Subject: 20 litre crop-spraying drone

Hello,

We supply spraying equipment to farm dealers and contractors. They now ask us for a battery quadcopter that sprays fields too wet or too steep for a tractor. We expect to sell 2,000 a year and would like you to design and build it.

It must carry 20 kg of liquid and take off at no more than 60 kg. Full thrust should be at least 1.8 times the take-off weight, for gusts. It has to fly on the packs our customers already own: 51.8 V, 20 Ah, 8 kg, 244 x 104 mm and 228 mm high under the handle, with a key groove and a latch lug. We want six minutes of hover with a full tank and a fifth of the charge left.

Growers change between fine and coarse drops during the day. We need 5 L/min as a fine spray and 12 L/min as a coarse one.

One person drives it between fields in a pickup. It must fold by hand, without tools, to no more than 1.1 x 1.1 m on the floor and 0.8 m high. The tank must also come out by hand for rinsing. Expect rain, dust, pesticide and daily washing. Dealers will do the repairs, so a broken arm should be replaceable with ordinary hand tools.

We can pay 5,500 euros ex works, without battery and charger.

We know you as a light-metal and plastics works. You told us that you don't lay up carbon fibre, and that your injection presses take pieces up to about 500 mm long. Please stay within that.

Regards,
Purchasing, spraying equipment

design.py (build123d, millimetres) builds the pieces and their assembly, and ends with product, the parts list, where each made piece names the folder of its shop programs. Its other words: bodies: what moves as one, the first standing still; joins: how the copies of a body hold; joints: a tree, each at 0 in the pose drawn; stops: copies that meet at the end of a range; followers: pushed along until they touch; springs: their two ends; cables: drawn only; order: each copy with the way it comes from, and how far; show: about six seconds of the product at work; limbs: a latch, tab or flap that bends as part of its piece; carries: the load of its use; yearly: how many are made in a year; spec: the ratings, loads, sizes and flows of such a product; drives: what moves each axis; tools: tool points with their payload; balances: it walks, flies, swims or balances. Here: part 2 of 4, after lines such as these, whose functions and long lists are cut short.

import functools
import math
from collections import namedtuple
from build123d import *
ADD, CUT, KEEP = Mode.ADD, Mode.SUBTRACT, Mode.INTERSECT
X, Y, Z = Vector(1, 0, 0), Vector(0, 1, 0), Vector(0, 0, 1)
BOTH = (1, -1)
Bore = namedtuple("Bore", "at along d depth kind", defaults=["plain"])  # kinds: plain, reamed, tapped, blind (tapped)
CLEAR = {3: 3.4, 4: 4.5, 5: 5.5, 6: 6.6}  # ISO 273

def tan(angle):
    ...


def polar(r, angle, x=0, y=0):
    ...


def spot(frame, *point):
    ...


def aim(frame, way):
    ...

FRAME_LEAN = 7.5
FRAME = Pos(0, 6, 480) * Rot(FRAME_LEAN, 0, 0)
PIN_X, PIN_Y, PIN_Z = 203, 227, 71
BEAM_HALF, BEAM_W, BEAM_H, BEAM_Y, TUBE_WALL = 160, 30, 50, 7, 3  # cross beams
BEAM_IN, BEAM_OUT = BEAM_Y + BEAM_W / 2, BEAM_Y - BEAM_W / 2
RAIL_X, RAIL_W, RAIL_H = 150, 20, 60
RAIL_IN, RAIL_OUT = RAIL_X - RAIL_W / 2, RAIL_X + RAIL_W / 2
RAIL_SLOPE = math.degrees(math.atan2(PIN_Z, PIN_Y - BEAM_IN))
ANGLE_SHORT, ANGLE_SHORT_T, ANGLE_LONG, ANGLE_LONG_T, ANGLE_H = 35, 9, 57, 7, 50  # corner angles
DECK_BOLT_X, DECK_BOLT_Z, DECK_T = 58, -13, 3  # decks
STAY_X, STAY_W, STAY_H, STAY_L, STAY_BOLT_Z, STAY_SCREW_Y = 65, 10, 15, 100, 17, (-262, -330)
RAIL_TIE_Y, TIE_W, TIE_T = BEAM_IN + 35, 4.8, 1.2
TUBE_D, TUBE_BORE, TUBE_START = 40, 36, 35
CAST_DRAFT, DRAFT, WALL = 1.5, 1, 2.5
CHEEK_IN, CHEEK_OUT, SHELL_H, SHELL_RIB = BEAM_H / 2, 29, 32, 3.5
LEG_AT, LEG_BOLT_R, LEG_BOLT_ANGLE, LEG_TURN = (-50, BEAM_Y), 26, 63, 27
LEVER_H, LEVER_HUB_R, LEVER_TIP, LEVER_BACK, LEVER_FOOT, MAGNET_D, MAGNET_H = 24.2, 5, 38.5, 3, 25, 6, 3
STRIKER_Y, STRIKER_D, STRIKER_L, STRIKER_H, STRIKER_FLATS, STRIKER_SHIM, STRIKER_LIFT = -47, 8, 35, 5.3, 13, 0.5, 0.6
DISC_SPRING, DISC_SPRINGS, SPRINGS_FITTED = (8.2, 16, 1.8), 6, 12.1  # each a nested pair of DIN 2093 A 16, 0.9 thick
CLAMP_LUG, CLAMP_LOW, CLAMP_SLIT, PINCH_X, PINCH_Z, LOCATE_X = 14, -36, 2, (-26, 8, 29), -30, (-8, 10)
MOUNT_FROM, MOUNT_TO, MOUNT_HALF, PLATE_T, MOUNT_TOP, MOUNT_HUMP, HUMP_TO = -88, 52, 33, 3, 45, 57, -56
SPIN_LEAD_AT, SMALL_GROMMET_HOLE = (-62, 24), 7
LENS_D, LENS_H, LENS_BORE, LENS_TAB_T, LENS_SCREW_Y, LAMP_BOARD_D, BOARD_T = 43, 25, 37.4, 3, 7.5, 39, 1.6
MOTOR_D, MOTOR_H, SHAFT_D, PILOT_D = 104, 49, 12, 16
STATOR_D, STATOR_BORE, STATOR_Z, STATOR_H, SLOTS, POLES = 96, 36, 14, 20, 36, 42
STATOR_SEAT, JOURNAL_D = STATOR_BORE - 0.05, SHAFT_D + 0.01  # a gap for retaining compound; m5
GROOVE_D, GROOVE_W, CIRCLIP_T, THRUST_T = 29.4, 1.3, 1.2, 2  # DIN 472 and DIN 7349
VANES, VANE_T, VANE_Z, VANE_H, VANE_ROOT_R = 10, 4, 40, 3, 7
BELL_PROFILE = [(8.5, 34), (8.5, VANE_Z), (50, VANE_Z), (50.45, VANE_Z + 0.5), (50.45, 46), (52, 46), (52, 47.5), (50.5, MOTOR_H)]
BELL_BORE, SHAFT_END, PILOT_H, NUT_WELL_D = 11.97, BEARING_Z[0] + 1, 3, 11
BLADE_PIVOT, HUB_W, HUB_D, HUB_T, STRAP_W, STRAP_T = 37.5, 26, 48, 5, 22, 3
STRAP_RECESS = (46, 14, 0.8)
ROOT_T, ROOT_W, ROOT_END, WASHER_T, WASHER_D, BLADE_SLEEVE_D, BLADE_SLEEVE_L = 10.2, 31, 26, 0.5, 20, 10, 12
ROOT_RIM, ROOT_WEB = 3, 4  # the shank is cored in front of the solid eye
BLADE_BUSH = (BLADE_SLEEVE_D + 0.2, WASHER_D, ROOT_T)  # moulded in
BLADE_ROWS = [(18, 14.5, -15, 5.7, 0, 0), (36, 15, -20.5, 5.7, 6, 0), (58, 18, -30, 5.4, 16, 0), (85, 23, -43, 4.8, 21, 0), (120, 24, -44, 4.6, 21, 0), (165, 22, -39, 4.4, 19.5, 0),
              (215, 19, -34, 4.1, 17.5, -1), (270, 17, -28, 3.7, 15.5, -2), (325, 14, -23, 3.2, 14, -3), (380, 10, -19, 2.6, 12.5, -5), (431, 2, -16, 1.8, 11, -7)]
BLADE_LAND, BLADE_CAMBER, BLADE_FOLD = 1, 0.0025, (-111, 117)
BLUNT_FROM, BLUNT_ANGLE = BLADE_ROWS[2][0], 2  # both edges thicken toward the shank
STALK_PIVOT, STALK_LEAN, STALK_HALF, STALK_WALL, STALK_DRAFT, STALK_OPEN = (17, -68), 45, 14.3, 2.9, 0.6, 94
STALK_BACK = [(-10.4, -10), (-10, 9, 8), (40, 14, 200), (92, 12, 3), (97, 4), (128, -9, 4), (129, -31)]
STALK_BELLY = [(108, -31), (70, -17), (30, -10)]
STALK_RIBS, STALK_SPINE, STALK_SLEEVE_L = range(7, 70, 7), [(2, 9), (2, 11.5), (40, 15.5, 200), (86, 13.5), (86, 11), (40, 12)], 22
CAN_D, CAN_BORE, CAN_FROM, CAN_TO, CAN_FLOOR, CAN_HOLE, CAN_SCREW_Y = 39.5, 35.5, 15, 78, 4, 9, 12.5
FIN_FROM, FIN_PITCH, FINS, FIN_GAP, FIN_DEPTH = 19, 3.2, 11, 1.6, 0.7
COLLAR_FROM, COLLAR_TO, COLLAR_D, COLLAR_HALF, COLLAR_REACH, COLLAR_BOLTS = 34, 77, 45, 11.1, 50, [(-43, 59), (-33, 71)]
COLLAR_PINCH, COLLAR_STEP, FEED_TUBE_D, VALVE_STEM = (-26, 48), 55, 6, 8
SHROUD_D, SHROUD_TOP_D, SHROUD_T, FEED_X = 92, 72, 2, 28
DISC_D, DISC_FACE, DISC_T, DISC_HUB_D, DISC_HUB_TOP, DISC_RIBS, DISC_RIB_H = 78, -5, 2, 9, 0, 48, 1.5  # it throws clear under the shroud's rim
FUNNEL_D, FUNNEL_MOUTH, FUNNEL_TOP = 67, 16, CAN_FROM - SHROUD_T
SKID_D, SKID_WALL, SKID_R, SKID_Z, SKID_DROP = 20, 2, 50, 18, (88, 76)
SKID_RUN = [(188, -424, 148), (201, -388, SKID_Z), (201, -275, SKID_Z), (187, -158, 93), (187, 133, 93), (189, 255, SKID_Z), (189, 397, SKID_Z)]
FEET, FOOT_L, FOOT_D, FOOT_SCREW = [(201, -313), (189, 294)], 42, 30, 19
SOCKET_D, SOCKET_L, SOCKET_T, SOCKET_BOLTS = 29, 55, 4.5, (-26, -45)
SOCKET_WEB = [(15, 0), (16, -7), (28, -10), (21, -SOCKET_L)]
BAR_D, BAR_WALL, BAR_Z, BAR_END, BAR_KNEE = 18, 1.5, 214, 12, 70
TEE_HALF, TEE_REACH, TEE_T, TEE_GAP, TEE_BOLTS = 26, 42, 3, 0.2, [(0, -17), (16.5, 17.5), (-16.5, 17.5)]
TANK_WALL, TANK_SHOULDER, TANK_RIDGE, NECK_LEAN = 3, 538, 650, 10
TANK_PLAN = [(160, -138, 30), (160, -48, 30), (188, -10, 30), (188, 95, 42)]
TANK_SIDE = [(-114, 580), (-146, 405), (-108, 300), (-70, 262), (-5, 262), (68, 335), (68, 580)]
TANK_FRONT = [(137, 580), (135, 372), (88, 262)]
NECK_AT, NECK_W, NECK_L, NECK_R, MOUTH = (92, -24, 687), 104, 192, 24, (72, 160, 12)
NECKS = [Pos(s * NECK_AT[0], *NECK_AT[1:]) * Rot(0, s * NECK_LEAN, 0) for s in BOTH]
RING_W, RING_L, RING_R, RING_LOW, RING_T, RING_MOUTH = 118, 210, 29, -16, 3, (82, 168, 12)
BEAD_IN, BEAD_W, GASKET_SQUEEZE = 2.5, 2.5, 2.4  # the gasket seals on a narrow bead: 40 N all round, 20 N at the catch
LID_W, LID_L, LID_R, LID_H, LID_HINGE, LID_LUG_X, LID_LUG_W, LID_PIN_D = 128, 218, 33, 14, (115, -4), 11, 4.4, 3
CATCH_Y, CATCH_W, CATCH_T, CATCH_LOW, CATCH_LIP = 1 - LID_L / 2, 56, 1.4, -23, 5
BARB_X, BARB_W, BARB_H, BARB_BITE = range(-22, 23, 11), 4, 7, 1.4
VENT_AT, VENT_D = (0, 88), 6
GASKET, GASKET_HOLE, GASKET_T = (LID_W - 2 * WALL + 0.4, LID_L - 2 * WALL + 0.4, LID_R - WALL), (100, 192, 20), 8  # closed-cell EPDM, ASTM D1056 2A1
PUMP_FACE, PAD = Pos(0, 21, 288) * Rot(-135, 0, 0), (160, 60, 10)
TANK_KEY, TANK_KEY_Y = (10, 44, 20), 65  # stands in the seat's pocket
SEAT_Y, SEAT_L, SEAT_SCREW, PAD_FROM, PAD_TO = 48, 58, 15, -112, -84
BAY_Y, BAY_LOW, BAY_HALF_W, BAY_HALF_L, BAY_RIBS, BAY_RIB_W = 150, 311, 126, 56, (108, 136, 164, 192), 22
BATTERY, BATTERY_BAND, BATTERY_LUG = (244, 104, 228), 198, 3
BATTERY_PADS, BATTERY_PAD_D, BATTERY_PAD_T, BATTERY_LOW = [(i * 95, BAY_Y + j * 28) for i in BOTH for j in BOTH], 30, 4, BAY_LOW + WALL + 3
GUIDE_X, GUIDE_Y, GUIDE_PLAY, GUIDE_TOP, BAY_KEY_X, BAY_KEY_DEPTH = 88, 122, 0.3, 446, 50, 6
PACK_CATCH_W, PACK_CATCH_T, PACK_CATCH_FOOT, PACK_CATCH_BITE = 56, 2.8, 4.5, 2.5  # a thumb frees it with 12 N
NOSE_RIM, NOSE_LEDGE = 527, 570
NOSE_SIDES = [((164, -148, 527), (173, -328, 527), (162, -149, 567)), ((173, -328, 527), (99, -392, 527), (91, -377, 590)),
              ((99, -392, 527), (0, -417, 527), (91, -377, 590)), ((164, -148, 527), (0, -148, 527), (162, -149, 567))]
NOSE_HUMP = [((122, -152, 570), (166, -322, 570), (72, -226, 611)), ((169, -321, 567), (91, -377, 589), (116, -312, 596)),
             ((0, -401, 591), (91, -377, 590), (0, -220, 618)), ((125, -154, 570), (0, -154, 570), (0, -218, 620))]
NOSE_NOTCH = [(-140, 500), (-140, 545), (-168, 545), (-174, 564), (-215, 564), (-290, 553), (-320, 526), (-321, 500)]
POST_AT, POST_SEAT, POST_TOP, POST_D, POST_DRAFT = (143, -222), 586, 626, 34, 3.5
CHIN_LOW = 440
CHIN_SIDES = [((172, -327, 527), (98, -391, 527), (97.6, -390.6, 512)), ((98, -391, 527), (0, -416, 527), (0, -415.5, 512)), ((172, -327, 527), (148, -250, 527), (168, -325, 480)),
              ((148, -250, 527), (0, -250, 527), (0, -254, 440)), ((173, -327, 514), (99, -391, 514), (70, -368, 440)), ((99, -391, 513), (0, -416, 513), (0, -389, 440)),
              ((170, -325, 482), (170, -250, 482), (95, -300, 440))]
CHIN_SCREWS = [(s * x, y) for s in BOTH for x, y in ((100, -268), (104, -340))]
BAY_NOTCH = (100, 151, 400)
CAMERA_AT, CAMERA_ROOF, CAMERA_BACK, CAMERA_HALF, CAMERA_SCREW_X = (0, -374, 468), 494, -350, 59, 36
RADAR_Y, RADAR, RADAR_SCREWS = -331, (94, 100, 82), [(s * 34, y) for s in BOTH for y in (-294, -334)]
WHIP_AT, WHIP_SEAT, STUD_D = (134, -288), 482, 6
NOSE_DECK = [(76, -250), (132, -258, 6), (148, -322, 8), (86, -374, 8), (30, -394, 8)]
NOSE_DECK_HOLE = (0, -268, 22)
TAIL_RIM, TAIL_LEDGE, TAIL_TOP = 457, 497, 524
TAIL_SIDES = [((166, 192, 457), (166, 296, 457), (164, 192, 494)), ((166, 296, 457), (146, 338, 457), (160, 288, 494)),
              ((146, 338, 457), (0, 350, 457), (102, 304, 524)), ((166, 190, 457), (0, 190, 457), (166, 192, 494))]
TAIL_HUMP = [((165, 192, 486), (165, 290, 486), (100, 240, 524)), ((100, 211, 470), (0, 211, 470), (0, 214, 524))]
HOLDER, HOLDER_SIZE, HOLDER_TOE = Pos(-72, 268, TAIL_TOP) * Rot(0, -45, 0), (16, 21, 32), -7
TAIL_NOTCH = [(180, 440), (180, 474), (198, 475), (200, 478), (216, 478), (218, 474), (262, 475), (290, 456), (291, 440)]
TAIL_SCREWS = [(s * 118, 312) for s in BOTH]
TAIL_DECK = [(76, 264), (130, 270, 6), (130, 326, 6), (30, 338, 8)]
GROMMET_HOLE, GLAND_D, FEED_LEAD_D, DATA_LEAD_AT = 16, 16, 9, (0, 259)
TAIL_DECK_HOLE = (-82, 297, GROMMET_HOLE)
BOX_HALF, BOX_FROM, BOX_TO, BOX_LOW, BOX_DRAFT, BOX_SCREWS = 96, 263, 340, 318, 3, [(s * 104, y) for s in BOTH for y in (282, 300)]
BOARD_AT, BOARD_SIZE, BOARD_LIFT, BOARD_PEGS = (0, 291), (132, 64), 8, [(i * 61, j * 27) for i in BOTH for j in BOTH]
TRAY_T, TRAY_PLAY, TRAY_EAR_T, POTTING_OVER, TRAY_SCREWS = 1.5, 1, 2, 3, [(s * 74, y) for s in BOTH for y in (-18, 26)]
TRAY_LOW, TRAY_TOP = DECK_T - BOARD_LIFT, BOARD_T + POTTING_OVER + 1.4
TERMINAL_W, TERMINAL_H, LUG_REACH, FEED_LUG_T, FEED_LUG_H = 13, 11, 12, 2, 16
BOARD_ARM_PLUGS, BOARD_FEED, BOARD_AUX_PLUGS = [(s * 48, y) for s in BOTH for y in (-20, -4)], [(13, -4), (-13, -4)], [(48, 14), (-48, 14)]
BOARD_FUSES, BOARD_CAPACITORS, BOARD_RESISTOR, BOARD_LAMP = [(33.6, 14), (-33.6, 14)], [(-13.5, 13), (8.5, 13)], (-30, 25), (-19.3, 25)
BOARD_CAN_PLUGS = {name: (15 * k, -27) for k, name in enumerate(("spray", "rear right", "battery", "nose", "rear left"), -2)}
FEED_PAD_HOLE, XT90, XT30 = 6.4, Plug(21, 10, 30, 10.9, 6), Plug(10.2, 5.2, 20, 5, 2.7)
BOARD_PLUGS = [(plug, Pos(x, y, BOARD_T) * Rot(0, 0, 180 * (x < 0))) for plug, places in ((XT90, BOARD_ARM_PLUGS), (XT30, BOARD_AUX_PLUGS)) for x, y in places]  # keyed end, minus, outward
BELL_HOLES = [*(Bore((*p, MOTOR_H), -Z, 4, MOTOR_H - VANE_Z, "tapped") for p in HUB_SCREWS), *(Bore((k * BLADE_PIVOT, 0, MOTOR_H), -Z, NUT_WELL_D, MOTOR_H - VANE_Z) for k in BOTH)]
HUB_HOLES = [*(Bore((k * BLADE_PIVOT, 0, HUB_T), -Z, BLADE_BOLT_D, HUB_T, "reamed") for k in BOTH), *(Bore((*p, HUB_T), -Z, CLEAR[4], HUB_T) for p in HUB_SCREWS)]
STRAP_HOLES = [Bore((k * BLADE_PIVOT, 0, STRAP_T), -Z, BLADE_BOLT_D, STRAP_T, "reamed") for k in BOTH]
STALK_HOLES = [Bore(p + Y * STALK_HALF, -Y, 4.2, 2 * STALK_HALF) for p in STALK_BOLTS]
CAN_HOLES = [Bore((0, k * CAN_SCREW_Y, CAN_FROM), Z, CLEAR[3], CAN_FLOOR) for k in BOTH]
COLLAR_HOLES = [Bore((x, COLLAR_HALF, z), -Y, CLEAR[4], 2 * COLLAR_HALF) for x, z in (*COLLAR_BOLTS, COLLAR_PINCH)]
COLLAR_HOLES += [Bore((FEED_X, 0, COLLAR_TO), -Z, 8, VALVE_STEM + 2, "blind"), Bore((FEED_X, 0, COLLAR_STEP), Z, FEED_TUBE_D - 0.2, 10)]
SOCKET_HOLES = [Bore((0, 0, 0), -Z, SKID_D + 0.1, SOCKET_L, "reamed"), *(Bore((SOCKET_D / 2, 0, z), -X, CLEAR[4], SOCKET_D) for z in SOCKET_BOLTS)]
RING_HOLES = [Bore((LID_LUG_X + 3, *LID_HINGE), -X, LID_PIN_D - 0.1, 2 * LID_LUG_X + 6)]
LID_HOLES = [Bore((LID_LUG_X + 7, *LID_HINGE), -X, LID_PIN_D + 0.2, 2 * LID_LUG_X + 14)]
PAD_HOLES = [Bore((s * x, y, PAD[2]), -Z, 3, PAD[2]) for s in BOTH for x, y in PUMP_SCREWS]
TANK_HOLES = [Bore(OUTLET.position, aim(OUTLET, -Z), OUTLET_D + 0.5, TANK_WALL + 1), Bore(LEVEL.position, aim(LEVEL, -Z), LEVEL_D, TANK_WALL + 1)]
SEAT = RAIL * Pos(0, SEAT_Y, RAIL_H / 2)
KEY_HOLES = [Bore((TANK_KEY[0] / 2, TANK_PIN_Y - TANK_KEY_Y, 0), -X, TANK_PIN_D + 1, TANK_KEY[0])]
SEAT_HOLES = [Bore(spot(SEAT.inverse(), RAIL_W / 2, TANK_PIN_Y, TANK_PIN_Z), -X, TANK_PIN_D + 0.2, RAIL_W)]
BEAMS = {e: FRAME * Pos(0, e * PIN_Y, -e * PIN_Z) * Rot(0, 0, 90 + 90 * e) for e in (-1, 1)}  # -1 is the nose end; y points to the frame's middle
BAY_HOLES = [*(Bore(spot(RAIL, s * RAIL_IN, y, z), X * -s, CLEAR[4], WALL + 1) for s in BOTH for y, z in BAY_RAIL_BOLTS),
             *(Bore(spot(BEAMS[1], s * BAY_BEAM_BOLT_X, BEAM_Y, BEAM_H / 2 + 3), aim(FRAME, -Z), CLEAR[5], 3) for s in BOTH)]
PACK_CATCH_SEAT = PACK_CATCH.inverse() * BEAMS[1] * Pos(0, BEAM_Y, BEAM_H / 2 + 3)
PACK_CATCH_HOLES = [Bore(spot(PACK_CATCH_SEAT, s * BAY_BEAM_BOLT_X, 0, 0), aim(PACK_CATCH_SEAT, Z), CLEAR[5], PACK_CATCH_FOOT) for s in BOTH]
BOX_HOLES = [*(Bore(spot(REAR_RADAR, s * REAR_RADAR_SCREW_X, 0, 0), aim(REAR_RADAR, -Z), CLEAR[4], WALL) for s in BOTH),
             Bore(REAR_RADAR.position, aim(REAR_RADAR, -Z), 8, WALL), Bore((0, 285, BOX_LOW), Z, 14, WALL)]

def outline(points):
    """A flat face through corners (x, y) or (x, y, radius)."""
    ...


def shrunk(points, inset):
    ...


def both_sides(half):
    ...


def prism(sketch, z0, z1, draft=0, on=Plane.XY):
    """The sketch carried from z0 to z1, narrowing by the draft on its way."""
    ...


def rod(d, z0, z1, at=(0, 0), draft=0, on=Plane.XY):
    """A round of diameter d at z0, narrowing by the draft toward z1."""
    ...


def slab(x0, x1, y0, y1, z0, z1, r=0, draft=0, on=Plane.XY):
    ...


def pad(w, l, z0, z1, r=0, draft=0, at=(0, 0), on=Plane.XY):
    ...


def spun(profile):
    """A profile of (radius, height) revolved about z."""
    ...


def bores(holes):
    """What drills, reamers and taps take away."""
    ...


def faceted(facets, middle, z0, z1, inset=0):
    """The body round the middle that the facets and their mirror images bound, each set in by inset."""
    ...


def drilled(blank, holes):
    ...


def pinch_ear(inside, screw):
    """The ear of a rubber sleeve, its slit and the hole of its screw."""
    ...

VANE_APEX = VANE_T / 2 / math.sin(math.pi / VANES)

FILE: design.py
def make_motor_bell():
    with BuildPart() as bell:
        with BuildSketch(Plane.XZ):
            Polygon(*BELL_PROFILE, (BELL_BORE / 2, MOTOR_H), (BELL_BORE / 2, BELL_PROFILE[0][1]), align=None)
        revolve(axis=Axis.Z)
        with BuildSketch(Plane.XY.offset(VANE_Z)), PolarLocations(VANE_APEX, VANES):
            add(outline([(0, 0, VANE_ROOT_R), *(polar(MOTOR_D / 2, k * 180 / VANES) for k in BOTH)]))
        extrude(amount=VANE_H, mode=CUT)
        add(bores(BELL_HOLES), mode=CUT)
    return bell.part


SHAFT_PROFILE = [(SHAFT_D / 2 - 0.5, SHAFT_END), (JOURNAL_D / 2, SHAFT_END + 1), (JOURNAL_D / 2, MOTOR_H), (PILOT_D / 2, MOTOR_H), (PILOT_D / 2, MOTOR_H + PILOT_H)]
SHAFT_HOLE = Bore((0, 0, SHAFT_END), Z, 5, 11, "blind")


def make_motor_shaft():
    with BuildPart() as shaft:
        with BuildSketch(Plane.XZ):
            Polygon((0, SHAFT_END), *SHAFT_PROFILE, (0, MOTOR_H + PILOT_H), align=None)
        revolve(axis=Axis.Z)
        add(bores([SHAFT_HOLE]), mode=CUT)
    return shaft.part


def make_stator():
    with BuildPart() as stator:
        with BuildSketch(Plane.XY.offset(STATOR_Z)):
            Circle(STATOR_D / 2)
            Circle(STATOR_BORE / 2, mode=CUT)
            with PolarLocations(STATOR_D / 2, SLOTS):
                Rectangle(4, 2, mode=CUT)
        extrude(amount=STATOR_H)
        add(spun([(26, STATOR_Z - 4), (45, STATOR_Z - 4), (45, STATOR_Z + STATOR_H + 4), (26, STATOR_Z + STATOR_H + 4)]))  # windings
    return stator.part


def make_magnet_ring():
    with BuildPart() as ring:
        add(spun([(50.5, 5.5), (MOTOR_D / 2, 5.5), (MOTOR_D / 2, 46), (50.5, 46)]))
        with Locations((0, 0, STATOR_Z + STATOR_H / 2)), PolarLocations(49.6, POLES):
            Box(2.2, 6, STATOR_H)
        with Locations((0, 0, VANE_Z + 1)), PolarLocations(MOTOR_D / 2, VANES):
            Box(8, 22, VANE_H + 1, mode=CUT)
    return ring.part


# ---- Propeller
def hub_blank():
    with BuildSketch() as blank:
        SlotCenterToCenter(2 * BLADE_PIVOT, HUB_W)
        Circle(HUB_D / 2)
        fillet([v for v in blank.vertices() if abs(v.X) < HUB_D / 2], 6)
        Circle(PILOT_D / 2 + 0.1, mode=CUT)
    return blank.sketch


def make_hub_plate():
    with BuildPart() as hub:
        extrude(hub_blank(), amount=HUB_T)
        add(bores(HUB_HOLES), mode=CUT)
    return hub.part


def strap_blank():
    with BuildSketch() as blank:
        SlotCenterToCenter(2 * BLADE_PIVOT, STRAP_W)
    return blank.sketch


def make_hub_strap():
    with BuildPart() as strap:
        extrude(strap_blank(), amount=STRAP_T)
        with BuildSketch(Plane.XY.offset(STRAP_T)):
            SlotCenterToCenter(*STRAP_RECESS[:2])
        extrude(amount=-STRAP_RECESS[2], mode=CUT)
        add(bores(STRAP_HOLES), mode=CUT)
    return strap.part


def camber_point(row, share, lift=0):
    """A point on a blade section's mean line, share of the chord behind the leading edge."""
    x, lead, trail, _, pitch, height = row
    y = lead + (trail - lead) * share
    return Vector(x, y, height + y * tan(pitch) + BLADE_CAMBER * pitch * (lead - trail) * 4 * share * (1 - share) + lift)


def aerofoil(row):
    shares, fullness = (0, 0.08, 0.3, 0.55, 0.8, 1), (0, 0.6, 1, 0.82, 0.4, 0)
    land = BLADE_LAND + max(0, BLUNT_FROM - row[0]) * tan(BLUNT_ANGLE)
    top, bottom = ([camber_point(row, s, k * (land + (row[3] - land) * f) / 2) for s, f in zip(shares, fullness)] for k in BOTH)
    return Wire([Edge.make_spline(top, parameters=shares), Edge.make_line(top[-1], bottom[-1]), Edge.make_spline(bottom, parameters=shares), Edge.make_line(bottom[0], top[0])])


@functools.cache
def make_blade_ccw():
    def shank(inset):
        half = ROOT_W / 2 - inset
        return outline([(-half, -half, half - 0.3), (ROOT_END - inset, -half, 1.5), (ROOT_END - inset, half, 1.5), (-half, half, half - 0.3)])

    with BuildPart() as blade:
        add(Solid.make_loft([aerofoil(row) for row in BLADE_ROWS]))
        add(prism(shank(0), 0, ROOT_T / 2, 2) + prism(shank(0), 0, -ROOT_T / 2, 2))
        for k in BOTH:
            add(prism(shank(ROOT_RIM), k * ROOT_T / 2, k * ROOT_WEB / 2, 2) - rod(BLADE_BUSH[1] + 2 * ROOT_RIM, 0, k * ROOT_T, draft=2), mode=CUT)
        add(rod(BLADE_BUSH[1], -ROOT_T, ROOT_T), mode=CUT)
    return blade.part


def make_blade_cw():
    return mirror(make_blade_ccw(), Plane.XZ)


# ---- Stalk and atomizer
def make_stalk_cheek():
    (_, inner, outer), (x, z) = PINCH_X, STALK_PIVOT
    with BuildPart() as cheek:
        with BuildSketch():
            add(outline([(inner - 7, PINCH_Z + 6, 4), (outer + 7, PINCH_Z + 6, 4), (outer + 7, PINCH_Z - 8, 6), (x + 8, z - 8, 6), (x - 8, z - 8, 6), (inner - 7, PINCH_Z - 8, 6)]))
            with Locations((inner, PINCH_Z), (outer, PINCH_Z), STALK_PIVOT):
                Circle(2.1, mode=CUT)
            with Locations((x + 1, z + 21)):
                SlotOverall(18, 9, rotation=90, mode=CUT)
        extrude(amount=PLATE_T)
    return cheek.part


def stalk_room(inset):
    roof = outline([(-10.8 + inset, -40), (-10 + inset, 9 - inset, 8 - inset), (40, 14 - inset, 200), (STALK_OPEN - 6, 12 - inset), (STALK_OPEN - 5, 20), (140, 20), (140, -40)])
    return pad(400, 2 * (STALK_HALF - inset), -31, 20, draft=STALK_DRAFT) & prism(roof, -20, 20, on=Plane.XZ)


@functools.cache
def stalk_moulding():
    with BuildPart() as stalk:
        add(prism(outline(STALK_BACK + STALK_BELLY), -20, 20, on=Plane.XZ))
        add([pad(3.2, 14, 8, min(12.4 + x / 10, 16), draft=3, at=(x, k * 12)) for x in STALK_RIBS for k in BOTH])
        add(prism(outline(STALK_SPINE), -1.5, 1.5, on=Plane.XZ))
        add(pad(400, 2 * STALK_HALF, -31, 20, draft=STALK_DRAFT), mode=KEEP)
        add(stalk_room(STALK_WALL), mode=CUT)
    return stalk.part


def make_stalk():
    return drilled(stalk_moulding(), STALK_HOLES)


def collar_section():
    with BuildSketch() as section:
        Circle(COLLAR_D / 2)
        with Locations((-COLLAR_REACH / 2, 0)):
            RectangleRounded(COLLAR_REACH, 2 * COLLAR_HALF, 1)
        with Locations((FEED_X - 4, 0)):
            SlotCenterToCenter(8, 13)
        Circle(CAN_D / 2, mode=CUT)
    return section.sketch


def make_atomizer_collar():
    with BuildPart() as collar:
        add(prism(collar_section(), COLLAR_FROM, COLLAR_TO))
        add(slab(0, COLLAR_D, -COLLAR_D, COLLAR_D, COLLAR_FROM, COLLAR_STEP), mode=CUT)
        add(bores(COLLAR_HOLES), mode=CUT)
        add(slab(-COLLAR_REACH, 0, -CLAMP_SLIT / 2, CLAMP_SLIT / 2, COLLAR_FROM, COLLAR_TO), mode=CUT)
    return collar.part


CAN_OUTSIDE = [(CAN_D / 2 - 0.5, CAN_TO), (CAN_D / 2, CAN_TO - 0.5), (CAN_D / 2, CAN_FROM)]
CAN_INSIDE = [(CAN_BORE / 2 + 0.5, CAN_TO), (CAN_BORE / 2, CAN_TO - 1), (CAN_BORE / 2, CAN_FROM + CAN_FLOOR)]


def make_atomizer_can():
    with BuildPart() as can:
        with BuildSketch(Plane.XZ):
            Polygon(*CAN_OUTSIDE, (CAN_HOLE / 2, CAN_FROM), (CAN_HOLE / 2, CAN_FROM + CAN_FLOOR), *reversed(CAN_INSIDE), align=None)
            with Locations(*((CAN_D / 2, FIN_FROM + k * FIN_PITCH) for k in range(FINS))):
                Rectangle(2 * FIN_DEPTH, FIN_GAP, align=(Align.CENTER, Align.MIN), mode=CUT)
        revolve(axis=Axis.Z)
        add(bores(CAN_HOLES), mode=CUT)
    return can.part


def make_atomizer_cap():
    with BuildPart() as cap:
        add(spun([(1.7, 8), (CAN_D / 2 - 1, 8, 4), (CAN_D / 2, 0), (CAN_BORE / 2 + 0.2, 0), (CAN_BORE / 2, -7), (CAN_BORE / 2 - 3, -7), (CAN_BORE / 2 - 3.5, 4), (1.8, 4)]))
    return cap.part


def make_shroud():
    rim, top = SHROUD_D / 2, SHROUD_TOP_D / 2
    with BuildPart() as shroud:
        neck = [(CAN_HOLE / 2, CAN_FROM), (CAN_HOLE / 2 + 0.2, 8), (CAN_HOLE / 2 + 1.8, 8), (CAN_HOLE / 2 + 2, FUNNEL_TOP)]  # keeps the liquid off the motor's seal
        add(spun([(rim, 0), (rim - 0.05, 2.5), (top, CAN_FROM, 4), *neck, (top - 1, FUNNEL_TOP, 2), (rim - 2.2, 1.8), (rim - 2, 0)]))
        add(rod(10, CAN_FROM, CAN_FROM + 9, (FEED_X, 0), 2))
        add(rod(FEED_TUBE_D, FUNNEL_TOP, CAN_FROM + 9, (FEED_X, 0), DRAFT), mode=CUT)
        with GridLocations(0, 2 * CAN_SCREW_Y, 1, 2):
            Hole(CLEAR[3] / 2)
    return shroud.part


def make_feed_funnel():
    """Takes the liquid from the feed tube to a ring gap round the disc's hub."""
    rim, mouth = FUNNEL_D / 2, FUNNEL_MOUTH / 2
    with BuildPart() as funnel:
        with BuildSketch(Plane.XZ):
            Polygon((mouth, 0), (mouth + 1, 0), (rim - 0.1, FUNNEL_TOP - 4), (rim, FUNNEL_TOP), (rim - 1.8, FUNNEL_TOP), (rim - 1.9, FUNNEL_TOP - 2.5), (mouth + 0.1, 2), align=None)
        revolve(axis=Axis.Z)
        for z in (0, FUNNEL_TOP):
            add([rod(7.5, 2.5, z, (0, k * CAN_SCREW_Y), DRAFT) for k in BOTH])
        add([rod(3.2, 0, FUNNEL_TOP, (0, k * CAN_SCREW_Y), -DRAFT) for k in BOTH], mode=CUT)
    return funnel.part


def make_disc():
    low = DISC_FACE - DISC_T
    with BuildPart() as disc:
        add(rod(DISC_D, DISC_FACE, low, draft=DRAFT))
        add(rod(DISC_HUB_D, DISC_HUB_TOP, DISC_FACE, draft=-2))
        add([slab(18, DISC_D / 2 - 0.5, -0.5, 0.5, DISC_FACE, DISC_FACE + DISC_RIB_H, draft=2, on=Rot(0, 0, 360 * (k + 0.5) / DISC_RIBS)) for k in range(DISC_RIBS)])
        add(rod(5.1, low, DISC_HUB_TOP) - slab(2.05, 4, -4, 4, low, DISC_HUB_TOP), mode=CUT)  # a flat takes the torque
    return disc.part


# ---- Landing gear
def corner(side, end):
    """A fold pin's axes: x outward, y toward the frame's middle."""
    return FRAME * Plane((side * PIN_X, end * PIN_Y, -end * PIN_Z), x_dir=X * side, z_dir=Z * -side * end).location


def socket_place(side, end):
    hand = -side * end
    return corner(side, end) * Pos(*LEG_AT, -hand * SHELL_H) * Rot(0, 0, LEG_TURN) * Rot(0, 90 - 90 * hand, 0)


SKID_PATH = [spot(socket_place(1, -1), 0, 0, 0), spot(socket_place(1, -1), 0, 0, -SKID_DROP[0]), *map(Vector, SKID_RUN),
             spot(socket_place(1, 1), 0, 0, -SKID_DROP[1]), spot(socket_place(1, 1), 0, 0, 0)]
SKID_HOLES = [Bore(spot(socket_place(1, e), SKID_D / 2, 0, z), aim(socket_place(1, e), -X), CLEAR[4], SKID_D) for e in BOTH for z in SOCKET_BOLTS]


def tee_place(side):
    """On the rear leg: x along it, y along the end of the cross bar."""
    low, high = (Vector(side * p.X, p.Y, p.Z) for p in SKID_PATH[-3:-1])
    leg = high - low
    return Plane(low + leg * ((BAR_Z - low.Z) / leg.Z), x_dir=leg, z_dir=leg.cross(X * -side)).location


BAR_PATH = [spot(tee_place(s), 0, y, 0) for s, y in ((1, BAR_END), (1, BAR_KNEE), (-1, BAR_KNEE), (-1, BAR_END))]


def bent_tube(path, d, wall):
    with BuildPart() as tube:
        with BuildLine() as centre:
            FilletPolyline(*path, radius=SKID_R)
        with BuildSketch(Plane(path[0], z_dir=path[1] - path[0])):
            Circle(d / 2)
            Circle(d / 2 - wall, mode=CUT)
        sweep(path=centre.wire())
    return tube.part


def make_skid_left():
    return drilled(bent_tube(SKID_PATH, SKID_D, SKID_WALL), SKID_HOLES)


def make_skid_right():
    return mirror(make_skid_left(), Plane.YZ)


def make_cross_bar():
    return bent_tube(BAR_PATH, BAR_D, BAR_WALL)


SOCKET_EARS = [polar(LEG_BOLT_R, 90 + k * LEG_BOLT_ANGLE) for k in BOTH]


def socket_moulding():
    with BuildPart() as socket:
        add(prism(outline(both_sides([(10, 7), (21, 19, 5), (33, 19, 6), (33, 4, 6), (10, -19, 10)])), 0, -SOCKET_T, DRAFT))
        add(rod(SOCKET_D, 0, -SOCKET_L, draft=DRAFT))
        add(slab(-2.2, 2.2, -18.5, -12, -1, 4 - SOCKET_L, draft=DRAFT))
        add(slab(-3, 3, 12, 30, 0, 4 - SOCKET_L, draft=DRAFT) & prism(outline([*SOCKET_WEB, (0, -SOCKET_L), (0, 0)]), -5, 5, on=Plane.YZ))
        add(rod(SKID_D - 0.6, 0, -SOCKET_L, draft=DRAFT), mode=CUT)
        add([rod(CLEAR[6], 0, -SOCKET_T, at, -CAST_DRAFT) for at in SOCKET_EARS], mode=CUT)
    return socket.part


def make_leg_socket():
    return drilled(socket_moulding(), SOCKET_HOLES)


def make_tee_half():
    with BuildPart() as tee:
        add(rod(SKID_D + 2 * TEE_T, -TEE_HALF, TEE_HALF, on=Plane.YZ))
        add(rod(BAR_D + 2 * TEE_T, 0, -TEE_REACH, on=Plane.XZ))
        add(pad(80, 100, TEE_GAP, TEE_GAP + TEE_T))
        add(prism(outline(both_sides([(13, TEE_REACH - 0.5), (TEE_HALF - 0.5, 17, 5), (TEE_HALF - 0.5, -14, 2), (5, -23, 5)])), TEE_GAP, 15, DRAFT), mode=KEEP)
        add(rod(SKID_D, -TEE_HALF, TEE_HALF, on=Plane.YZ), mode=CUT)
        add(rod(BAR_D, 0, -TEE_REACH, on=Plane.XZ), mode=CUT)
        with Locations(*TEE_BOLTS):
            Hole(CLEAR[3] / 2)
    return tee.part


def make_foot():
    ear, slit, hole = pinch_ear(SKID_D / 2, FOOT_SCREW)
    with BuildPart() as foot:
        Cylinder(FOOT_D / 2, FOOT_L)
        fillet(foot.edges().filter_by(GeomType.CIRCLE), 3)
        add(slab(-9, 9, -SKID_Z, -6, 2 - FOOT_L / 2, FOOT_L / 2 - 2, 2))
        add(ear)
        Hole(SKID_D / 2)
        add(slit, mode=CUT)
        add(hole, mode=CUT)
    return foot.part


# ---- Tank
@functools.cache
def tank_form(inset):
    """The tank's skin, set in by inset: shoulders, tapered sump and two necks."""
    with BuildPart() as sump:
        add(prism(shrunk(TANK_SIDE, inset), -200, 200, on=Plane.YZ))
        add(prism(shrunk(both_sides([TANK_FRONT[0], (*TANK_FRONT[1], 60), TANK_FRONT[2]]), inset), -200, 200, on=Plane.XZ), mode=KEEP)
        creases = [e for e in sump.edges().filter_by(Axis.X) if e.center().Z < TANK_SHOULDER]
        fillet(creases, 22 - inset)
        flanks = [f for f in sump.faces() if abs(f.normal_at().X) > 0.5]
        rims = [e for f in flanks for e in f.edges() if e.center().Z < TANK_SHOULDER and sum(e in g.edges() for g in flanks) == 1]
        fillet(rims, 16 - inset)
    with BuildPart() as neck:
        add(pad(NECK_W - 2 * inset, NECK_L - 2 * inset, -85, -inset, NECK_R - inset))
        fillet(neck.edges().group_by(Axis.Z)[-1], 6 - inset)
    with BuildPart() as tank:
        add(prism(shrunk(both_sides(TANK_PLAN), inset), TANK_SHOULDER + inset, 700))
        eaves = TANK_RIDGE - 250 * tan(NECK_LEAN)
        add(prism(shrunk([(-250, 400), (250, 400), (250, eaves), (0, TANK_RIDGE, 100), (-250, eaves)], inset), -200, 200, on=Plane.XZ), mode=KEEP)
        walls = [f for f in tank.faces() if abs(f.normal_at().Z) < 0.01]
        fillet([e for f in walls for e in f.edges() if abs(e.tangent_at(0.5).Z) < 0.9], 12 - inset)
        shoulders, bulges = tank.part, [sump.part, *(place * neck.part for place in NECKS)]
        add(bulges)
        fillet(new_edges(shoulders, *bulges, combined=tank.part), 3 + inset)
    return tank.part


def make_tank():
    with BuildPart() as tank:
        add(tank_form(0))
        add(tank_form(TANK_WALL), mode=CUT)
        add([pad(*MOUTH[:2], 1, -TANK_WALL - 1, MOUTH[2], on=neck) for neck in NECKS], mode=CUT)
        add(bores(TANK_HOLES), mode=CUT)
    return tank.part


def make_pump_pad():
    with BuildPart() as plate:
        with BuildSketch():
            Rectangle(*PAD[:2])
        extrude(amount=PAD[2])
        add(bores(PAD_HOLES), mode=CUT)
    return plate.part


def make_tank_key():
    with BuildPart() as key:
        with BuildSketch():
            Rectangle(*TANK_KEY[:2])
        extrude(amount=TANK_KEY[2] / 2, both=True)
        add(bores(KEY_HOLES), mode=CUT)
    return key.part


def neck_ring_moulding():
    with BuildPart() as ring:
        add(pad(RING_W, RING_L, RING_LOW, RING_T, RING_R, DRAFT))
        for inset, draft, mode in ((BEAD_IN, 2, ADD), (BEAD_IN + BEAD_W, -2, CUT)):
            add(pad(RING_W - 2 * inset, RING_L - 2 * inset, RING_T, LID_H - WALL - GASKET_T + GASKET_SQUEEZE, RING_R - inset, draft), mode=mode)
        add([slab(k * LID_LUG_X - LID_LUG_W / 2, k * LID_LUG_X + LID_LUG_W / 2, RING_L / 2 - 2, LID_HINGE[0] + 4, RING_LOW, -0.4, draft=0.6) for k in BOTH])
        tip = CATCH_Y + CATCH_T / 2 + RING_LOW * tan(0.6) - BARB_BITE
        barb = outline([(1 - RING_L / 2, RING_LOW), (tip, RING_LOW), (tip + 0.05, RING_LOW + 1), (1 - RING_L / 2, RING_LOW + 2 * BARB_H)])
        add([prism(barb, x - BARB_W / 2, x + BARB_W / 2, on=Plane.YZ) & pad(BARB_W, 300, RING_LOW, 0, draft=DRAFT, at=(x, 0)) for x in BARB_X])
        add(pad(RING_W - 2 * WALL, RING_L - 2 * WALL, RING_LOW, 0, RING_R - WALL, DRAFT), mode=CUT)
        add(pad(*RING_MOUTH[:2], 0, RING_T, RING_MOUTH[2], DRAFT), mode=CUT)
    return ring.part


def make_neck_ring():
    return drilled(neck_ring_moulding(), RING_HOLES)

def lid_form(inset):
    with BuildPart() as form:
        add(pad(LID_W - 2 * inset, LID_L - 2 * inset, 0, LID_H - inset, LID_R - inset, 2))
        fillet(form.edges().group_by(Axis.Z)[-1], 4 - inset)
        add([pad(32 + 2 * inset, 156 + 2 * inset, LID_H, LID_H - 8 - inset, 6 + inset, 10, (k * 22, 0)) for k in BOTH], mode=CUT)
    return form.part


def catch_eyes():
    return [slab(x - BARB_W / 2 - 0.7, x + BARB_W / 2 + 0.7, CATCH_Y - 5, CATCH_Y + CATCH_T / 2, RING_LOW, RING_LOW + BARB_H) for x in BARB_X]


def lid_moulding():
    with BuildPart() as lid:
        add(lid_form(0))
        add(lid_form(WALL), mode=CUT)
        for k in BOTH:
            for z in (7, -8):
                add(pad(LID_LUG_W, 11.5, 0, z, draft=0.6, at=(k * (LID_LUG_X + LID_LUG_W + 0.2), LID_HINGE[0] - 1.75)))
        add(pad(CATCH_W, CATCH_T, 0, CATCH_LOW, draft=0.6, at=(0, CATCH_Y)))
        add(pad(CATCH_W - 2, 1.6, -CATCH_Y, CATCH_LIP - CATCH_Y, draft=DRAFT, at=(0, CATCH_LOW + 1.3), on=Plane.XZ))
        add(catch_eyes(), mode=CUT)
        add(rod(VENT_D, LID_H - WALL, LID_H, VENT_AT), mode=CUT)
    return lid.part


def make_lid():
    return drilled(lid_moulding(), LID_HOLES)


def make_lid_gasket():
    with BuildPart() as gasket:
        with BuildSketch():
            RectangleRounded(*GASKET)
            RectangleRounded(*GASKET_HOLE, mode=CUT)
        extrude(amount=GASKET_T)
    return gasket.part


def tank_seat_moulding():
    with BuildPart() as seat:
        add(pad(RAIL_W, SEAT_L, 0, 60, 5, DRAFT))
        split(bisect_by=Plane(SEAT.inverse() * Pos(0, 0, TANK_SHOULDER)), keep=Keep.BOTTOM)
        add(pad(RAIL_W - 2 * WALL - 3, SEAT_L - 2 * WALL - 3, WALL, 60, 1.5, -0.6), mode=CUT)
        with GridLocations(0, 2 * SEAT_SCREW, 1, 2):
            Hole(2.1)
    return seat.part


def make_tank_seat():
    return drilled(tank_seat_moulding(), SEAT_HOLES)


def make_tank_pad():
    with BuildPart() as cushion:
        add(slab(-RAIL_W / 2, RAIL_W / 2, PAD_FROM, PAD_TO, TANK_SHOULDER, TANK_SHOULDER - 15, 2, DRAFT))
        split(bisect_by=Plane(SEAT))
    return cushion.part


# ---- Battery bay
BAY_RIM = Plane(BEAMS[1] * Pos(0, 0, BEAM_H / 2 + 3))


def bay_form(inset):
    with BuildPart() as form:
        add(pad(2 * (BAY_HALF_W - inset), 2 * (BAY_HALF_L - inset), BAY_LOW + inset, 480, 4 - inset, -0.8, (0, BAY_Y)))
        rib = outline(both_sides([(RAIL_IN + 0.3 - inset, 480), (RAIL_IN - 0.6 - inset, 395), (BAY_HALF_W - 2 - inset, 335)]))
        for y in BAY_RIBS:
            add(prism(rib, -300, 0, on=Plane.XZ) & pad(400, BAY_RIB_W - 2 * inset, 480, 330, draft=0.8, at=(0, y)))
    return form.part


def bay_notches():
    x, y, z = BAY_NOTCH
    return [slab(s * x, s * 170, y, 240, z, 490, draft=-DRAFT) for s in BOTH]


def bay_guide(half, reach, place):
    """A rib from a wall that stands half away from the place, in to reach, with a lead-in at its top."""
    wall = half - WALL + 0.5
    lean = (GUIDE_TOP - BAY_LOW) * tan(0.8)
    side = outline([(reach, BAY_LOW + 1), (wall, BAY_LOW + 1), (wall + lean, GUIDE_TOP), (reach + 0.2, GUIDE_TOP - 12)])
    return place * (prism(side, -3, 3, on=Plane.XZ) & pad(400, 3.8, BAY_LOW, GUIDE_TOP, draft=0.52))


@functools.cache
def bay_moulding():
    with BuildPart() as bay:
        add(bay_form(0))
        add(slab(-28, 28, BEAM_OUT + 4, 36, BEAM_H / 2, BEAM_H / 2 + 3, 4, -10, BEAMS[1]))
        add(bay_form(WALL), mode=CUT)
        for k in BOTH:
            add(bay_guide(BAY_HALF_W, BATTERY[0] / 2 + GUIDE_PLAY, Pos(0, GUIDE_Y) * Rot(0, 0, 90 - 90 * k)))
            add([bay_guide(BAY_HALF_L, BATTERY[1] / 2 + GUIDE_PLAY, Pos(s * GUIDE_X, BAY_Y) * Rot(0, 0, 90 * k)) for s in BOTH])
        add(bay_guide(BAY_HALF_L, BATTERY[1] / 2 + 1 - BAY_KEY_DEPTH, Pos(BAY_KEY_X, BAY_Y) * Rot(0, 0, 90)))  # the key: the pack goes in one way only
        split(bisect_by=BAY_RIM, keep=Keep.BOTTOM)
        add(bay_notches(), mode=CUT)
    return bay.part


def make_battery_bay():
    return drilled(bay_moulding(), BAY_HOLES)


def battery_catch_moulding():
    """A leaf on the rear beam, whose barb snaps over the pack's lug."""
    seat, face, hook = PACK_CATCH_SEAT.position, BAY_Y + BATTERY[1] / 2 + BATTERY_LUG + 0.5, BATTERY_LOW + BATTERY_BAND
    back, tip, toe = face + PACK_CATCH_T, face - 0.5 - PACK_CATCH_BITE, seat.X + 9

    def foot(x, height):
        return x, seat.Y + (x - seat.X) * tan(FRAME_LEAN) + height

    section = outline([foot(toe, 0), (*foot(toe, PACK_CATCH_FOOT), 1), (*foot(back, PACK_CATCH_FOOT), 3), (back, hook + 22, 1), (face, hook + 22, 1),
                       (face, hook + 9), (tip, hook + 1), (tip, hook), (face, hook), (*foot(face, 0), 4)])
    with BuildPart() as catch:
        add([prism(section, 0, k * PACK_CATCH_W / 2, 0.52) for k in BOTH])
    return catch.part


def make_battery_catch():
    return drilled(battery_catch_moulding(), PACK_CATCH_HOLES)


# ---- Nose and tail
def nose_screw_places():
    """On the rim, 6 inside the cheek and front facets, with x pointing out."""
    places = []
    for side in BOTH:
        for a, b, _ in NOSE_SIDES[1:3]:
            a, b = (Vector(side * x, y, z) for x, y, z in (a, b))
            run = (b - a).normalized()
            out = Z.cross(run) * side
            places.append(Plane(a + run * 13 - out * 6, x_dir=out, z_dir=Z).location)
    return places


NOSE_SCREWS, NOSE_SCREW_SEAT = nose_screw_places(), 4


@functools.cache
def nose_form(inset):
    with BuildPart() as form:
        add(faceted(NOSE_HUMP, (0, -280, 560), NOSE_RIM, 700, inset))
        add(slab(-200, 200, -450, -100, NOSE_RIM, NOSE_LEDGE - inset))
        add(faceted(NOSE_SIDES, (0, -280, 560), NOSE_RIM, 700, inset), mode=KEEP)
        add([rod(POST_D - 2 * inset, POST_SEAT - inset, NOSE_LEDGE - 5, (s * POST_AT[0], POST_AT[1]), -POST_DRAFT) for s in BOTH])
        add([slab(-3.4 - inset, 20, -3.4 - inset, 3.4 + inset, NOSE_SCREW_SEAT - 2 * inset, 70, 3.2 + inset, -DRAFT, place) for place in NOSE_SCREWS], mode=CUT)
    return form.part


def nose_notch():
    return prism(outline(NOSE_NOTCH), -200, 200, on=Plane.YZ)


def make_nose_cover():
    with BuildPart() as cover:
        add(nose_form(0))
        add(nose_form(WALL), mode=CUT)
        add(nose_notch(), mode=CUT)
        add([rod(3.2, -1, NOSE_SCREW_SEAT + 1, on=place) for place in NOSE_SCREWS], mode=CUT)
        add([rod(CLEAR[STUD_D], POST_SEAT - WALL, POST_SEAT, (s * POST_AT[0], POST_AT[1])) for s in BOTH], mode=CUT)
    return cover.part


def make_antenna_post():
    with BuildPart() as post:
        add(rod(POST_D, 0, POST_TOP - POST_SEAT, draft=POST_DRAFT))
        fillet(post.edges().sort_by(Axis.Z)[-1], 3)
        add(rod(POST_D - 2 * WALL, 0, POST_TOP - POST_SEAT - WALL, draft=POST_DRAFT), mode=CUT)
    return post.part


CHIN_WELLS = [*((p, NOSE_RIM - WALL, 9.5) for p in CHIN_SCREWS), *(((s * WHIP_AT[0], WHIP_AT[1]), WHIP_SEAT, 12) for s in BOTH)]
CHIN_HOLES = [*((p, NOSE_RIM - WALL, CLEAR[4]) for p in CHIN_SCREWS), *(((s * WHIP_AT[0], WHIP_AT[1]), WHIP_SEAT, CLEAR[STUD_D]) for s in BOTH),
              *((p, CHIN_LOW, CLEAR[4]) for p in RADAR_SCREWS), ((0, -300), CHIN_LOW, 10), ((0, -268), CHIN_LOW, 16),
              *(((s * CAMERA_SCREW_X, CAMERA_AT[1]), CAMERA_ROOF, CLEAR[3]) for s in BOTH), (CAMERA_AT[:2], CAMERA_ROOF, 8)]


@functools.cache
def chin_form(inset):
    with BuildPart() as form:
        add(faceted(CHIN_SIDES, (0, -320, 500), CHIN_LOW + inset, NOSE_RIM, inset))
        add(slab(-CAMERA_HALF - inset, CAMERA_HALF + inset, -450, CAMERA_BACK + inset, CAMERA_ROOF + inset, 430, 5 + inset, -2), mode=CUT)
        add([rod(d + 2 * inset, seat + inset, 430, at, -DRAFT) for at, seat, d in CHIN_WELLS], mode=CUT)
    return form.part


def make_chin():
    with BuildPart() as chin:
        add(chin_form(0))
        add(chin_form(WALL), mode=CUT)
        for place in NOSE_SCREWS:
            add(slab(-3, 8, -3, 3, 0, -60, 2.5, -0.6, place) & chin_form(WALL / 2))
            add(rod(2.3, 0, -11, on=place), mode=CUT)
        add([rod(d, z, z + WALL, at) for at, z, d in CHIN_HOLES], mode=CUT)
    return chin.part


@functools.cache
def tail_form(inset):
    with BuildPart() as form:
        add(faceted(TAIL_HUMP[:1], (0, 270, 480), TAIL_RIM, TAIL_LEDGE - inset, inset))
        add(pad(2 * (BATTERY[0] / 2 + 6 + inset), 200, TAIL_RIM, TAIL_TOP, draft=-2, at=(0, 200)), mode=CUT)
        add(faceted(TAIL_HUMP, (0, 270, 480), TAIL_RIM, TAIL_TOP - inset, inset))
        add(faceted(TAIL_SIDES, (0, 270, 480), TAIL_RIM, 600, inset), mode=KEEP)
        add([rod(9.5 + 2 * inset, TAIL_RIM + WALL - inset, 540, at, -DRAFT) for at in TAIL_SCREWS], mode=CUT)
    return form.part


def tail_notch():
    return prism(outline(TAIL_NOTCH), -200, 200, on=Plane.YZ)


GLANDS = [(BOARD_AT[0] + x, BOARD_AT[1] + y - LUG_REACH) for x, y in BOARD_FEED]


def make_tail_cover():
    with BuildPart() as cover:
        add(tail_form(0))
        add(tail_form(WALL), mode=CUT)
        add(tail_notch(), mode=CUT)
        add([rod(CLEAR[4], TAIL_RIM, TAIL_RIM + WALL, at) for at in TAIL_SCREWS], mode=CUT)
        add([rod(GLAND_D + 0.3, TAIL_TOP - WALL, TAIL_TOP, at) for at in GLANDS], mode=CUT)
        add(rod(SMALL_GROMMET_HOLE, TAIL_TOP - WALL, TAIL_TOP, DATA_LEAD_AT), mode=CUT)
    return cover.part


def make_plug_holder():
    """A leaning cradle on the tail cover, where the battery plug is parked."""
    depth, width, length = HOLDER_SIZE
    foot = Plane(HOLDER.inverse() * Pos(0, 0, TAIL_TOP))
    with BuildPart() as holder:
        add(pad(depth, width, HOLDER_TOE, length, draft=0.6))
        split(bisect_by=foot)
        add(slab(WALL - depth / 2, depth, WALL - width / 2, width / 2 - WALL, -depth, length, draft=-0.6).split(foot.offset(2), Keep.TOP), mode=CUT)
    return holder.part


def tail_housing_form(inset):
    with BuildPart() as form:
        add(slab(inset - BOX_HALF, BOX_HALF - inset, BOX_FROM + inset, BOX_TO - inset, TAIL_RIM - DECK_T, BOX_LOW + inset, 16 - inset, BOX_DRAFT))
        fillet(form.edges().group_by(Axis.Z)[0], 6 - inset)
    return form.part


def tail_housing_moulding():
    top = TAIL_RIM - DECK_T
    with BuildPart() as housing:
        add(tail_housing_form(0))
        add(slab(-BOX_HALF - 15, BOX_HALF + 15, BOX_FROM + 12, BOX_FROM + 46, top, top - 3, 5, DRAFT))
        add(tail_housing_form(WALL), mode=CUT)
        add([rod(CLEAR[4], top, top - 3, at) for at in BOX_SCREWS], mode=CUT)
    return housing.part


def make_tail_housing():
    return drilled(tail_housing_moulding(), BOX_HOLES)


DECK_TOP, DECK_FLANGE_HALF, DECK_FLANGE_END = {-1: NOSE_RIM + DECK_T, 1: TAIL_RIM}, 70, -23
CLINCH_HOLE, STANDOFF_HOLE = 5.4, 4.2
DECK_PLAN = {-1: NOSE_DECK, 1: TAIL_DECK}
DECK_HOLES = {-1: [NOSE_DECK_HOLE, *((*p, CLINCH_HOLE) for p in CHIN_SCREWS), *((s * STAY_X, y, CLEAR[4]) for s in BOTH for y in STAY_SCREW_Y)],
              1: [TAIL_DECK_HOLE, *((*p, CLINCH_HOLE) for p in BOX_SCREWS + TAIL_SCREWS), *((BOARD_AT[0] + x, BOARD_AT[1] + y, STANDOFF_HOLE) for x, y in TRAY_SCREWS)]}


def deck_bend(end):
    """Where the deck's top would meet the beam's face, the flange's length from there, the bend's angle, and the y at which the flat begins."""
    tip, up = spot(BEAMS[end], 0, BEAM_OUT, DECK_FLANGE_END), aim(FRAME, Z)
    length, angle = (DECK_TOP[end] - tip.Z) / up.Z, 90 + end * FRAME_LEAN
    heel = tip + up * length
    return heel, length, angle, heel.Y + end * 2 * DECK_T * tan(angle / 2)


def deck_flat(end):
    with BuildSketch() as flat:
        add(outline(both_sides([(DECK_FLANGE_HALF, deck_bend(end)[3]), (DECK_FLANGE_HALF, DECK_PLAN[end][0][1] - end * 4), *DECK_PLAN[end]])))
        for x, y, d in DECK_HOLES[end]:
            with Locations((x, y)):
                Circle(d / 2, mode=CUT)
    return flat.sketch


def deck(end):
    heel, length, angle, start = deck_bend(end)
    top, tip, inside = DECK_TOP[end], heel - aim(FRAME, Z) * length, aim(FRAME, Y) * end * DECK_T
    flange = [(start + end, top), (heel.Y, top, 2 * DECK_T), (tip.Y, tip.Z), (tip.Y + inside.Y, tip.Z + inside.Z),
              (heel.Y + end * DECK_T * tan(angle / 2), top - DECK_T, DECK_T), (start + end, top - DECK_T)]
    with BuildPart() as plate:
        add(prism(deck_flat(end), top - DECK_T, top))
        add(prism(outline(flange), -DECK_FLANGE_HALF, DECK_FLANGE_HALF, on=Plane.YZ))
        add(bores([Bore(spot(BEAMS[end], s * DECK_BOLT_X, BEAM_OUT, DECK_BOLT_Z), inside, CLEAR[5], DECK_T) for s in BOTH]), mode=CUT)
    return plate.part


def make_nose_deck():
    return deck(-1)


def make_tail_deck():
    return deck(1)


def make_distribution_board():
    with BuildPart() as board:
        with BuildSketch():
            Rectangle(*BOARD_SIZE)
            with Locations(*BOARD_PEGS):
                Circle(1.6, mode=CUT)
            with Locations(*BOARD_FEED):
                Circle(FEED_PAD_HOLE / 2, mode=CUT)
            for places, plug in ((BOARD_ARM_PLUGS, XT90), (BOARD_AUX_PLUGS, XT30)):
                with Locations(*places), GridLocations(plug.pitch, 0, 2, 1):
                    Circle(plug.hole / 2, mode=CUT)
        extrude(amount=BOARD_T)
    return board.part


def tray_room(top):
    return pad(BOARD_SIZE[0] + 2 * TRAY_PLAY, BOARD_SIZE[1] + 2 * TRAY_PLAY, TRAY_LOW + TRAY_T, top, 1.5, -DRAFT)


def make_board_tray():
    """Insulates the board from the deck and holds its potting."""
    with BuildPart() as tray:
        add(pad(*(size + 2 * (TRAY_PLAY + TRAY_T) for size in BOARD_SIZE), 0, TRAY_LOW, 3, DRAFT))
        add(pad(*(size + 2 * (TRAY_PLAY + TRAY_T) for size in BOARD_SIZE), 0, TRAY_TOP, 3, DRAFT))
        add([pad(14, 10, 0, TRAY_EAR_T, 3, DRAFT, (x - math.copysign(2, x), y)) for x, y in TRAY_SCREWS])
        add(tray_room(TRAY_TOP), mode=CUT)
        for at in BOARD_PEGS:
            add([rod(4.6, TRAY_LOW + TRAY_T, 0, at, DRAFT), rod(3, 0, BOARD_T + 1, at, 2)])
        with Locations(*TRAY_SCREWS):
            Hole(CLEAR[3] / 2)
    return tray.part


def make_potting():
    """Buries the board, its solder joints and the feet of its parts."""
    top = BOARD_T + POTTING_OVER
    with BuildPart() as resin:
        add(tray_room(top))
        add([make_board_tray(), pad(*BOARD_SIZE, 0, BOARD_T)], mode=CUT)
        add([Pos(*at, BOARD_T) * make_feed_terminal() + rod(7, 0, top, at) for at in BOARD_FEED], mode=CUT)
        add([place * make_plug(plug) for plug, place in BOARD_PLUGS], mode=CUT)
        # the small parts and their solder joints leave plain rooms
        add([pad(7.4, 3.6, 0, BOARD_T + 1.4, at=at) for at in (*BOARD_FUSES, BOARD_RESISTOR)], mode=CUT)
        add([rod(11.2, -1.3, top, at) for at in BOARD_CAPACITORS] + [rod(6, -1.3, top, BOARD_LAMP)], mode=CUT)
        add([pad(8.6, 9.2, -1.3, top, at=(x - 1.2, y + 0.5)) for x, y in BOARD_CAN_PLUGS.values()], mode=CUT)
    return resin.part


# ---- Standard parts
CAP_HEAD, BUTTON_HEAD, KEY = {3: 5.5, 4: 7, 5: 8.5, 6: 10}, {3: 5.7, 4: 7.6, 5: 9.5, 6: 10.5}, {3: 2.5, 4: 3, 5: 4, 6: 5}
LOCK_NUT = {3: (5.5, 2.4, 4), 4: (7, 3.2, 5), 5: (8, 4.7, 6.2), 6: (10, 5.2, 7), 8: (13, 6.8, 9.2)}  # across flats, hexagon, height
SHOULDER = {5: (9, 4, 2.5, 4, 8), 6: (10, 2, 3, 5, 9.5), 10: (16, 7, 5, 8, 13)}  # head, its height, key, thread, its length


def hexagon(across, z0, z1):
    return prism(outline([polar(across / math.sqrt(3), 60 * k) for k in range(6)]), z0, z1)


def make_cap_screw(d, length):
    with BuildPart() as screw:
        add([rod(CAP_HEAD[d], 0, d), rod(d, 0, -length)])
        add(hexagon(KEY[d], d, 0.45 * d), mode=CUT)
    return screw.part


def make_button_screw(d, length):
    with BuildPart() as screw:
        add(spun([(0, -length), (d / 2, -length), (d / 2, 0), (BUTTON_HEAD[d] / 2, 0), (BUTTON_HEAD[d] / 2 - 0.1 * d, 0.3 * d), (0.45 * d, 0.55 * d), (0, 0.55 * d)]))
        add(hexagon(0.6 * d, d, 0.15 * d), mode=CUT)
    return screw.part


def make_tapping_screw(d, length):
    with BuildPart() as screw:
        add(spun([(0, -length), (0.1 * d, -length), (d / 2, 0.8 * d - length), (d / 2, 0), (0.95 * d, 0), (0.95 * d, 0.5 * d), (0.6 * d, 0.83 * d), (0, 0.83 * d)]))
        add([pad(d, 0.2 * d, d, 0.4 * d), pad(0.2 * d, d, d, 0.4 * d)], mode=CUT)
    return screw.part


def make_lock_nut(d):
    across, flats, height = LOCK_NUT[d]
    with BuildPart() as nut:
        add([hexagon(across, 0, flats), rod(0.92 * across, flats, height, draft=15)])
        Hole(d / 2)
    return nut.part


def make_ring(bore, outside, height):
    with BuildPart() as ring:
        add(rod(outside, 0, height))
        Hole(bore / 2)
    return ring.part


def make_flanged_ring(bore, outside, length, flange, thickness):
    with BuildPart() as ring:
        add([rod(outside, 0, -length), rod(flange, 0, thickness)])
        Hole(bore / 2)
    return ring.part


def make_shoulder_screw(d, length):
    head, height, key, thread_d, thread_l = SHOULDER[d]
    with BuildPart() as screw:
        add([rod(head, 0, height), rod(d - 0.04, 0, -length), rod(thread_d, -length, -length - thread_l)])
        add(hexagon(key, height, height - key), mode=CUT)
    return screw.part


def make_set_screw():
    with BuildPart() as screw:
        add([rod(3, 0, -3.5), rod(3, -3.5, -4, draft=45)])
        add(hexagon(1.5, 0, -1.5), mode=CUT)
    return screw.part


def make_lock_magnet():
    with BuildPart() as magnet:
        add(rod(MAGNET_D, 0, MAGNET_H))
    return magnet.part


def make_striker():
    with BuildPart() as bolt:
        add([hexagon(STRIKER_FLATS, 0, STRIKER_H), rod(STRIKER_D, 0, -STRIKER_L)])
    return bolt.part


def make_striker_spring():
    """Nested pairs of disc springs, face to face, at their fitted height."""
    (bore, outside, t), rise = DISC_SPRING, SPRINGS_FITTED / DISC_SPRINGS
    with BuildPart() as stack:
        with BuildSketch(Plane.XZ):
            for k in range(DISC_SPRINGS):
                low, high = (bore / 2, outside / 2)[::(-1) ** (k + 1)]
                land, z = math.copysign(0.3, high - low), k * rise
                add(outline([(low, z), (low + land, z), (high, z + rise - t), (high, z + rise), (high - land, z + rise), (low, z + t)]))
        revolve(axis=Axis.Z)
    return stack.part


def make_circlip():
    with BuildPart() as circlip:
        with BuildSketch():
            Circle(GROOVE_D / 2)
            with Locations((0, -0.6)):
                Circle(12.4, mode=CUT)
            with Locations((0, -11)):
                Rectangle(13, 4)
            Rectangle(5.4, GROOVE_D, align=(Align.CENTER, Align.MAX), mode=CUT)
            with Locations((4.7, -11), (-4.7, -11)):
                Circle(1, mode=CUT)
        extrude(amount=CIRCLIP_T)
    return circlip.part


def make_gland():
    with BuildPart() as gland:
        add([rod(GLAND_D, 0, -8), hexagon(19, 0, 3.5), rod(15.2, 3.5, 5.5), rod(21.2, 5.5, 19), rod(21.2, 19, 25, draft=26.5)])
        Hole(FEED_LEAD_D / 2)
    return gland.part


def make_lid_pin():
    with BuildPart() as pin:
        add(rod(LID_PIN_D, 0, 36))
        chamfer(pin.edges().filter_by(GeomType.CIRCLE), 0.3)
    return pin.part


def make_grommet(bore, hole, panel):
    with BuildPart() as grommet:
        add([rod(hole + 4, 0, 2), rod(hole, 0, -panel), rod(hole + 1.6, -panel, -panel - 2, draft=25)])
        Hole(bore / 2)
    return grommet.part


def make_vent_valve():
    with BuildPart() as valve:
        add([rod(VENT_D + 3, 0, 0.8), rod(VENT_D, 0, -WALL), rod(VENT_D + 1.6, -WALL, -WALL - 6, draft=18)])
        Hole(1.5)
    return valve.part


HOSE_D, HOSE_DROP, PUMP_HOSE_D = 8, 28, 12


def make_cable_tie():
    with BuildPart() as tie:
        with BuildSketch():
            for grow, mode in ((TIE_T, ADD), (0, CUT)):
                Circle(TUBE_D / 2 + grow, mode=mode)
                add(outline(both_sides([polar(TUBE_D / 2 + grow - 0.1, -36), (3 + grow / 2, -HOSE_DROP - HOSE_D / 2 - grow, 3)])), mode=mode)
        extrude(amount=TIE_W / 2, both=True)
        add(pad(6, 5, -3.5, 3.5, at=(0, -HOSE_DROP - HOSE_D / 2 - 3)))
    return tie.part


def make_rail_tie():
    """Round the rail, the corner angle behind it and the hose under it."""
    side, back, middle = RAIL_W / 2, -RAIL_W / 2 - ANGLE_LONG_T, (BEAM_IN - RAIL_TIE_Y) * tan(RAIL_SLOPE)
    half = RAIL_H / 2 / math.cos(math.radians(RAIL_SLOPE)) + TIE_W / 2 * tan(RAIL_SLOPE)
    top, bottom, low = middle + half, middle - half, middle - half - HOSE_D - 2
    loop = [(side, bottom), (side, top), (-side, ANGLE_H / 2), (back, ANGLE_H / 2), (back, -ANGLE_H / 2), (-side, low), (0, low)]
    with BuildPart() as tie:
        with BuildSketch():
            offset(outline(loop), TIE_T)
            add(outline(loop), mode=CUT)
        extrude(amount=TIE_W / 2, both=True)
        add(pad(6, 5, -3.5, 3.5, at=(-side / 2, low - 3)))
    return tie.part
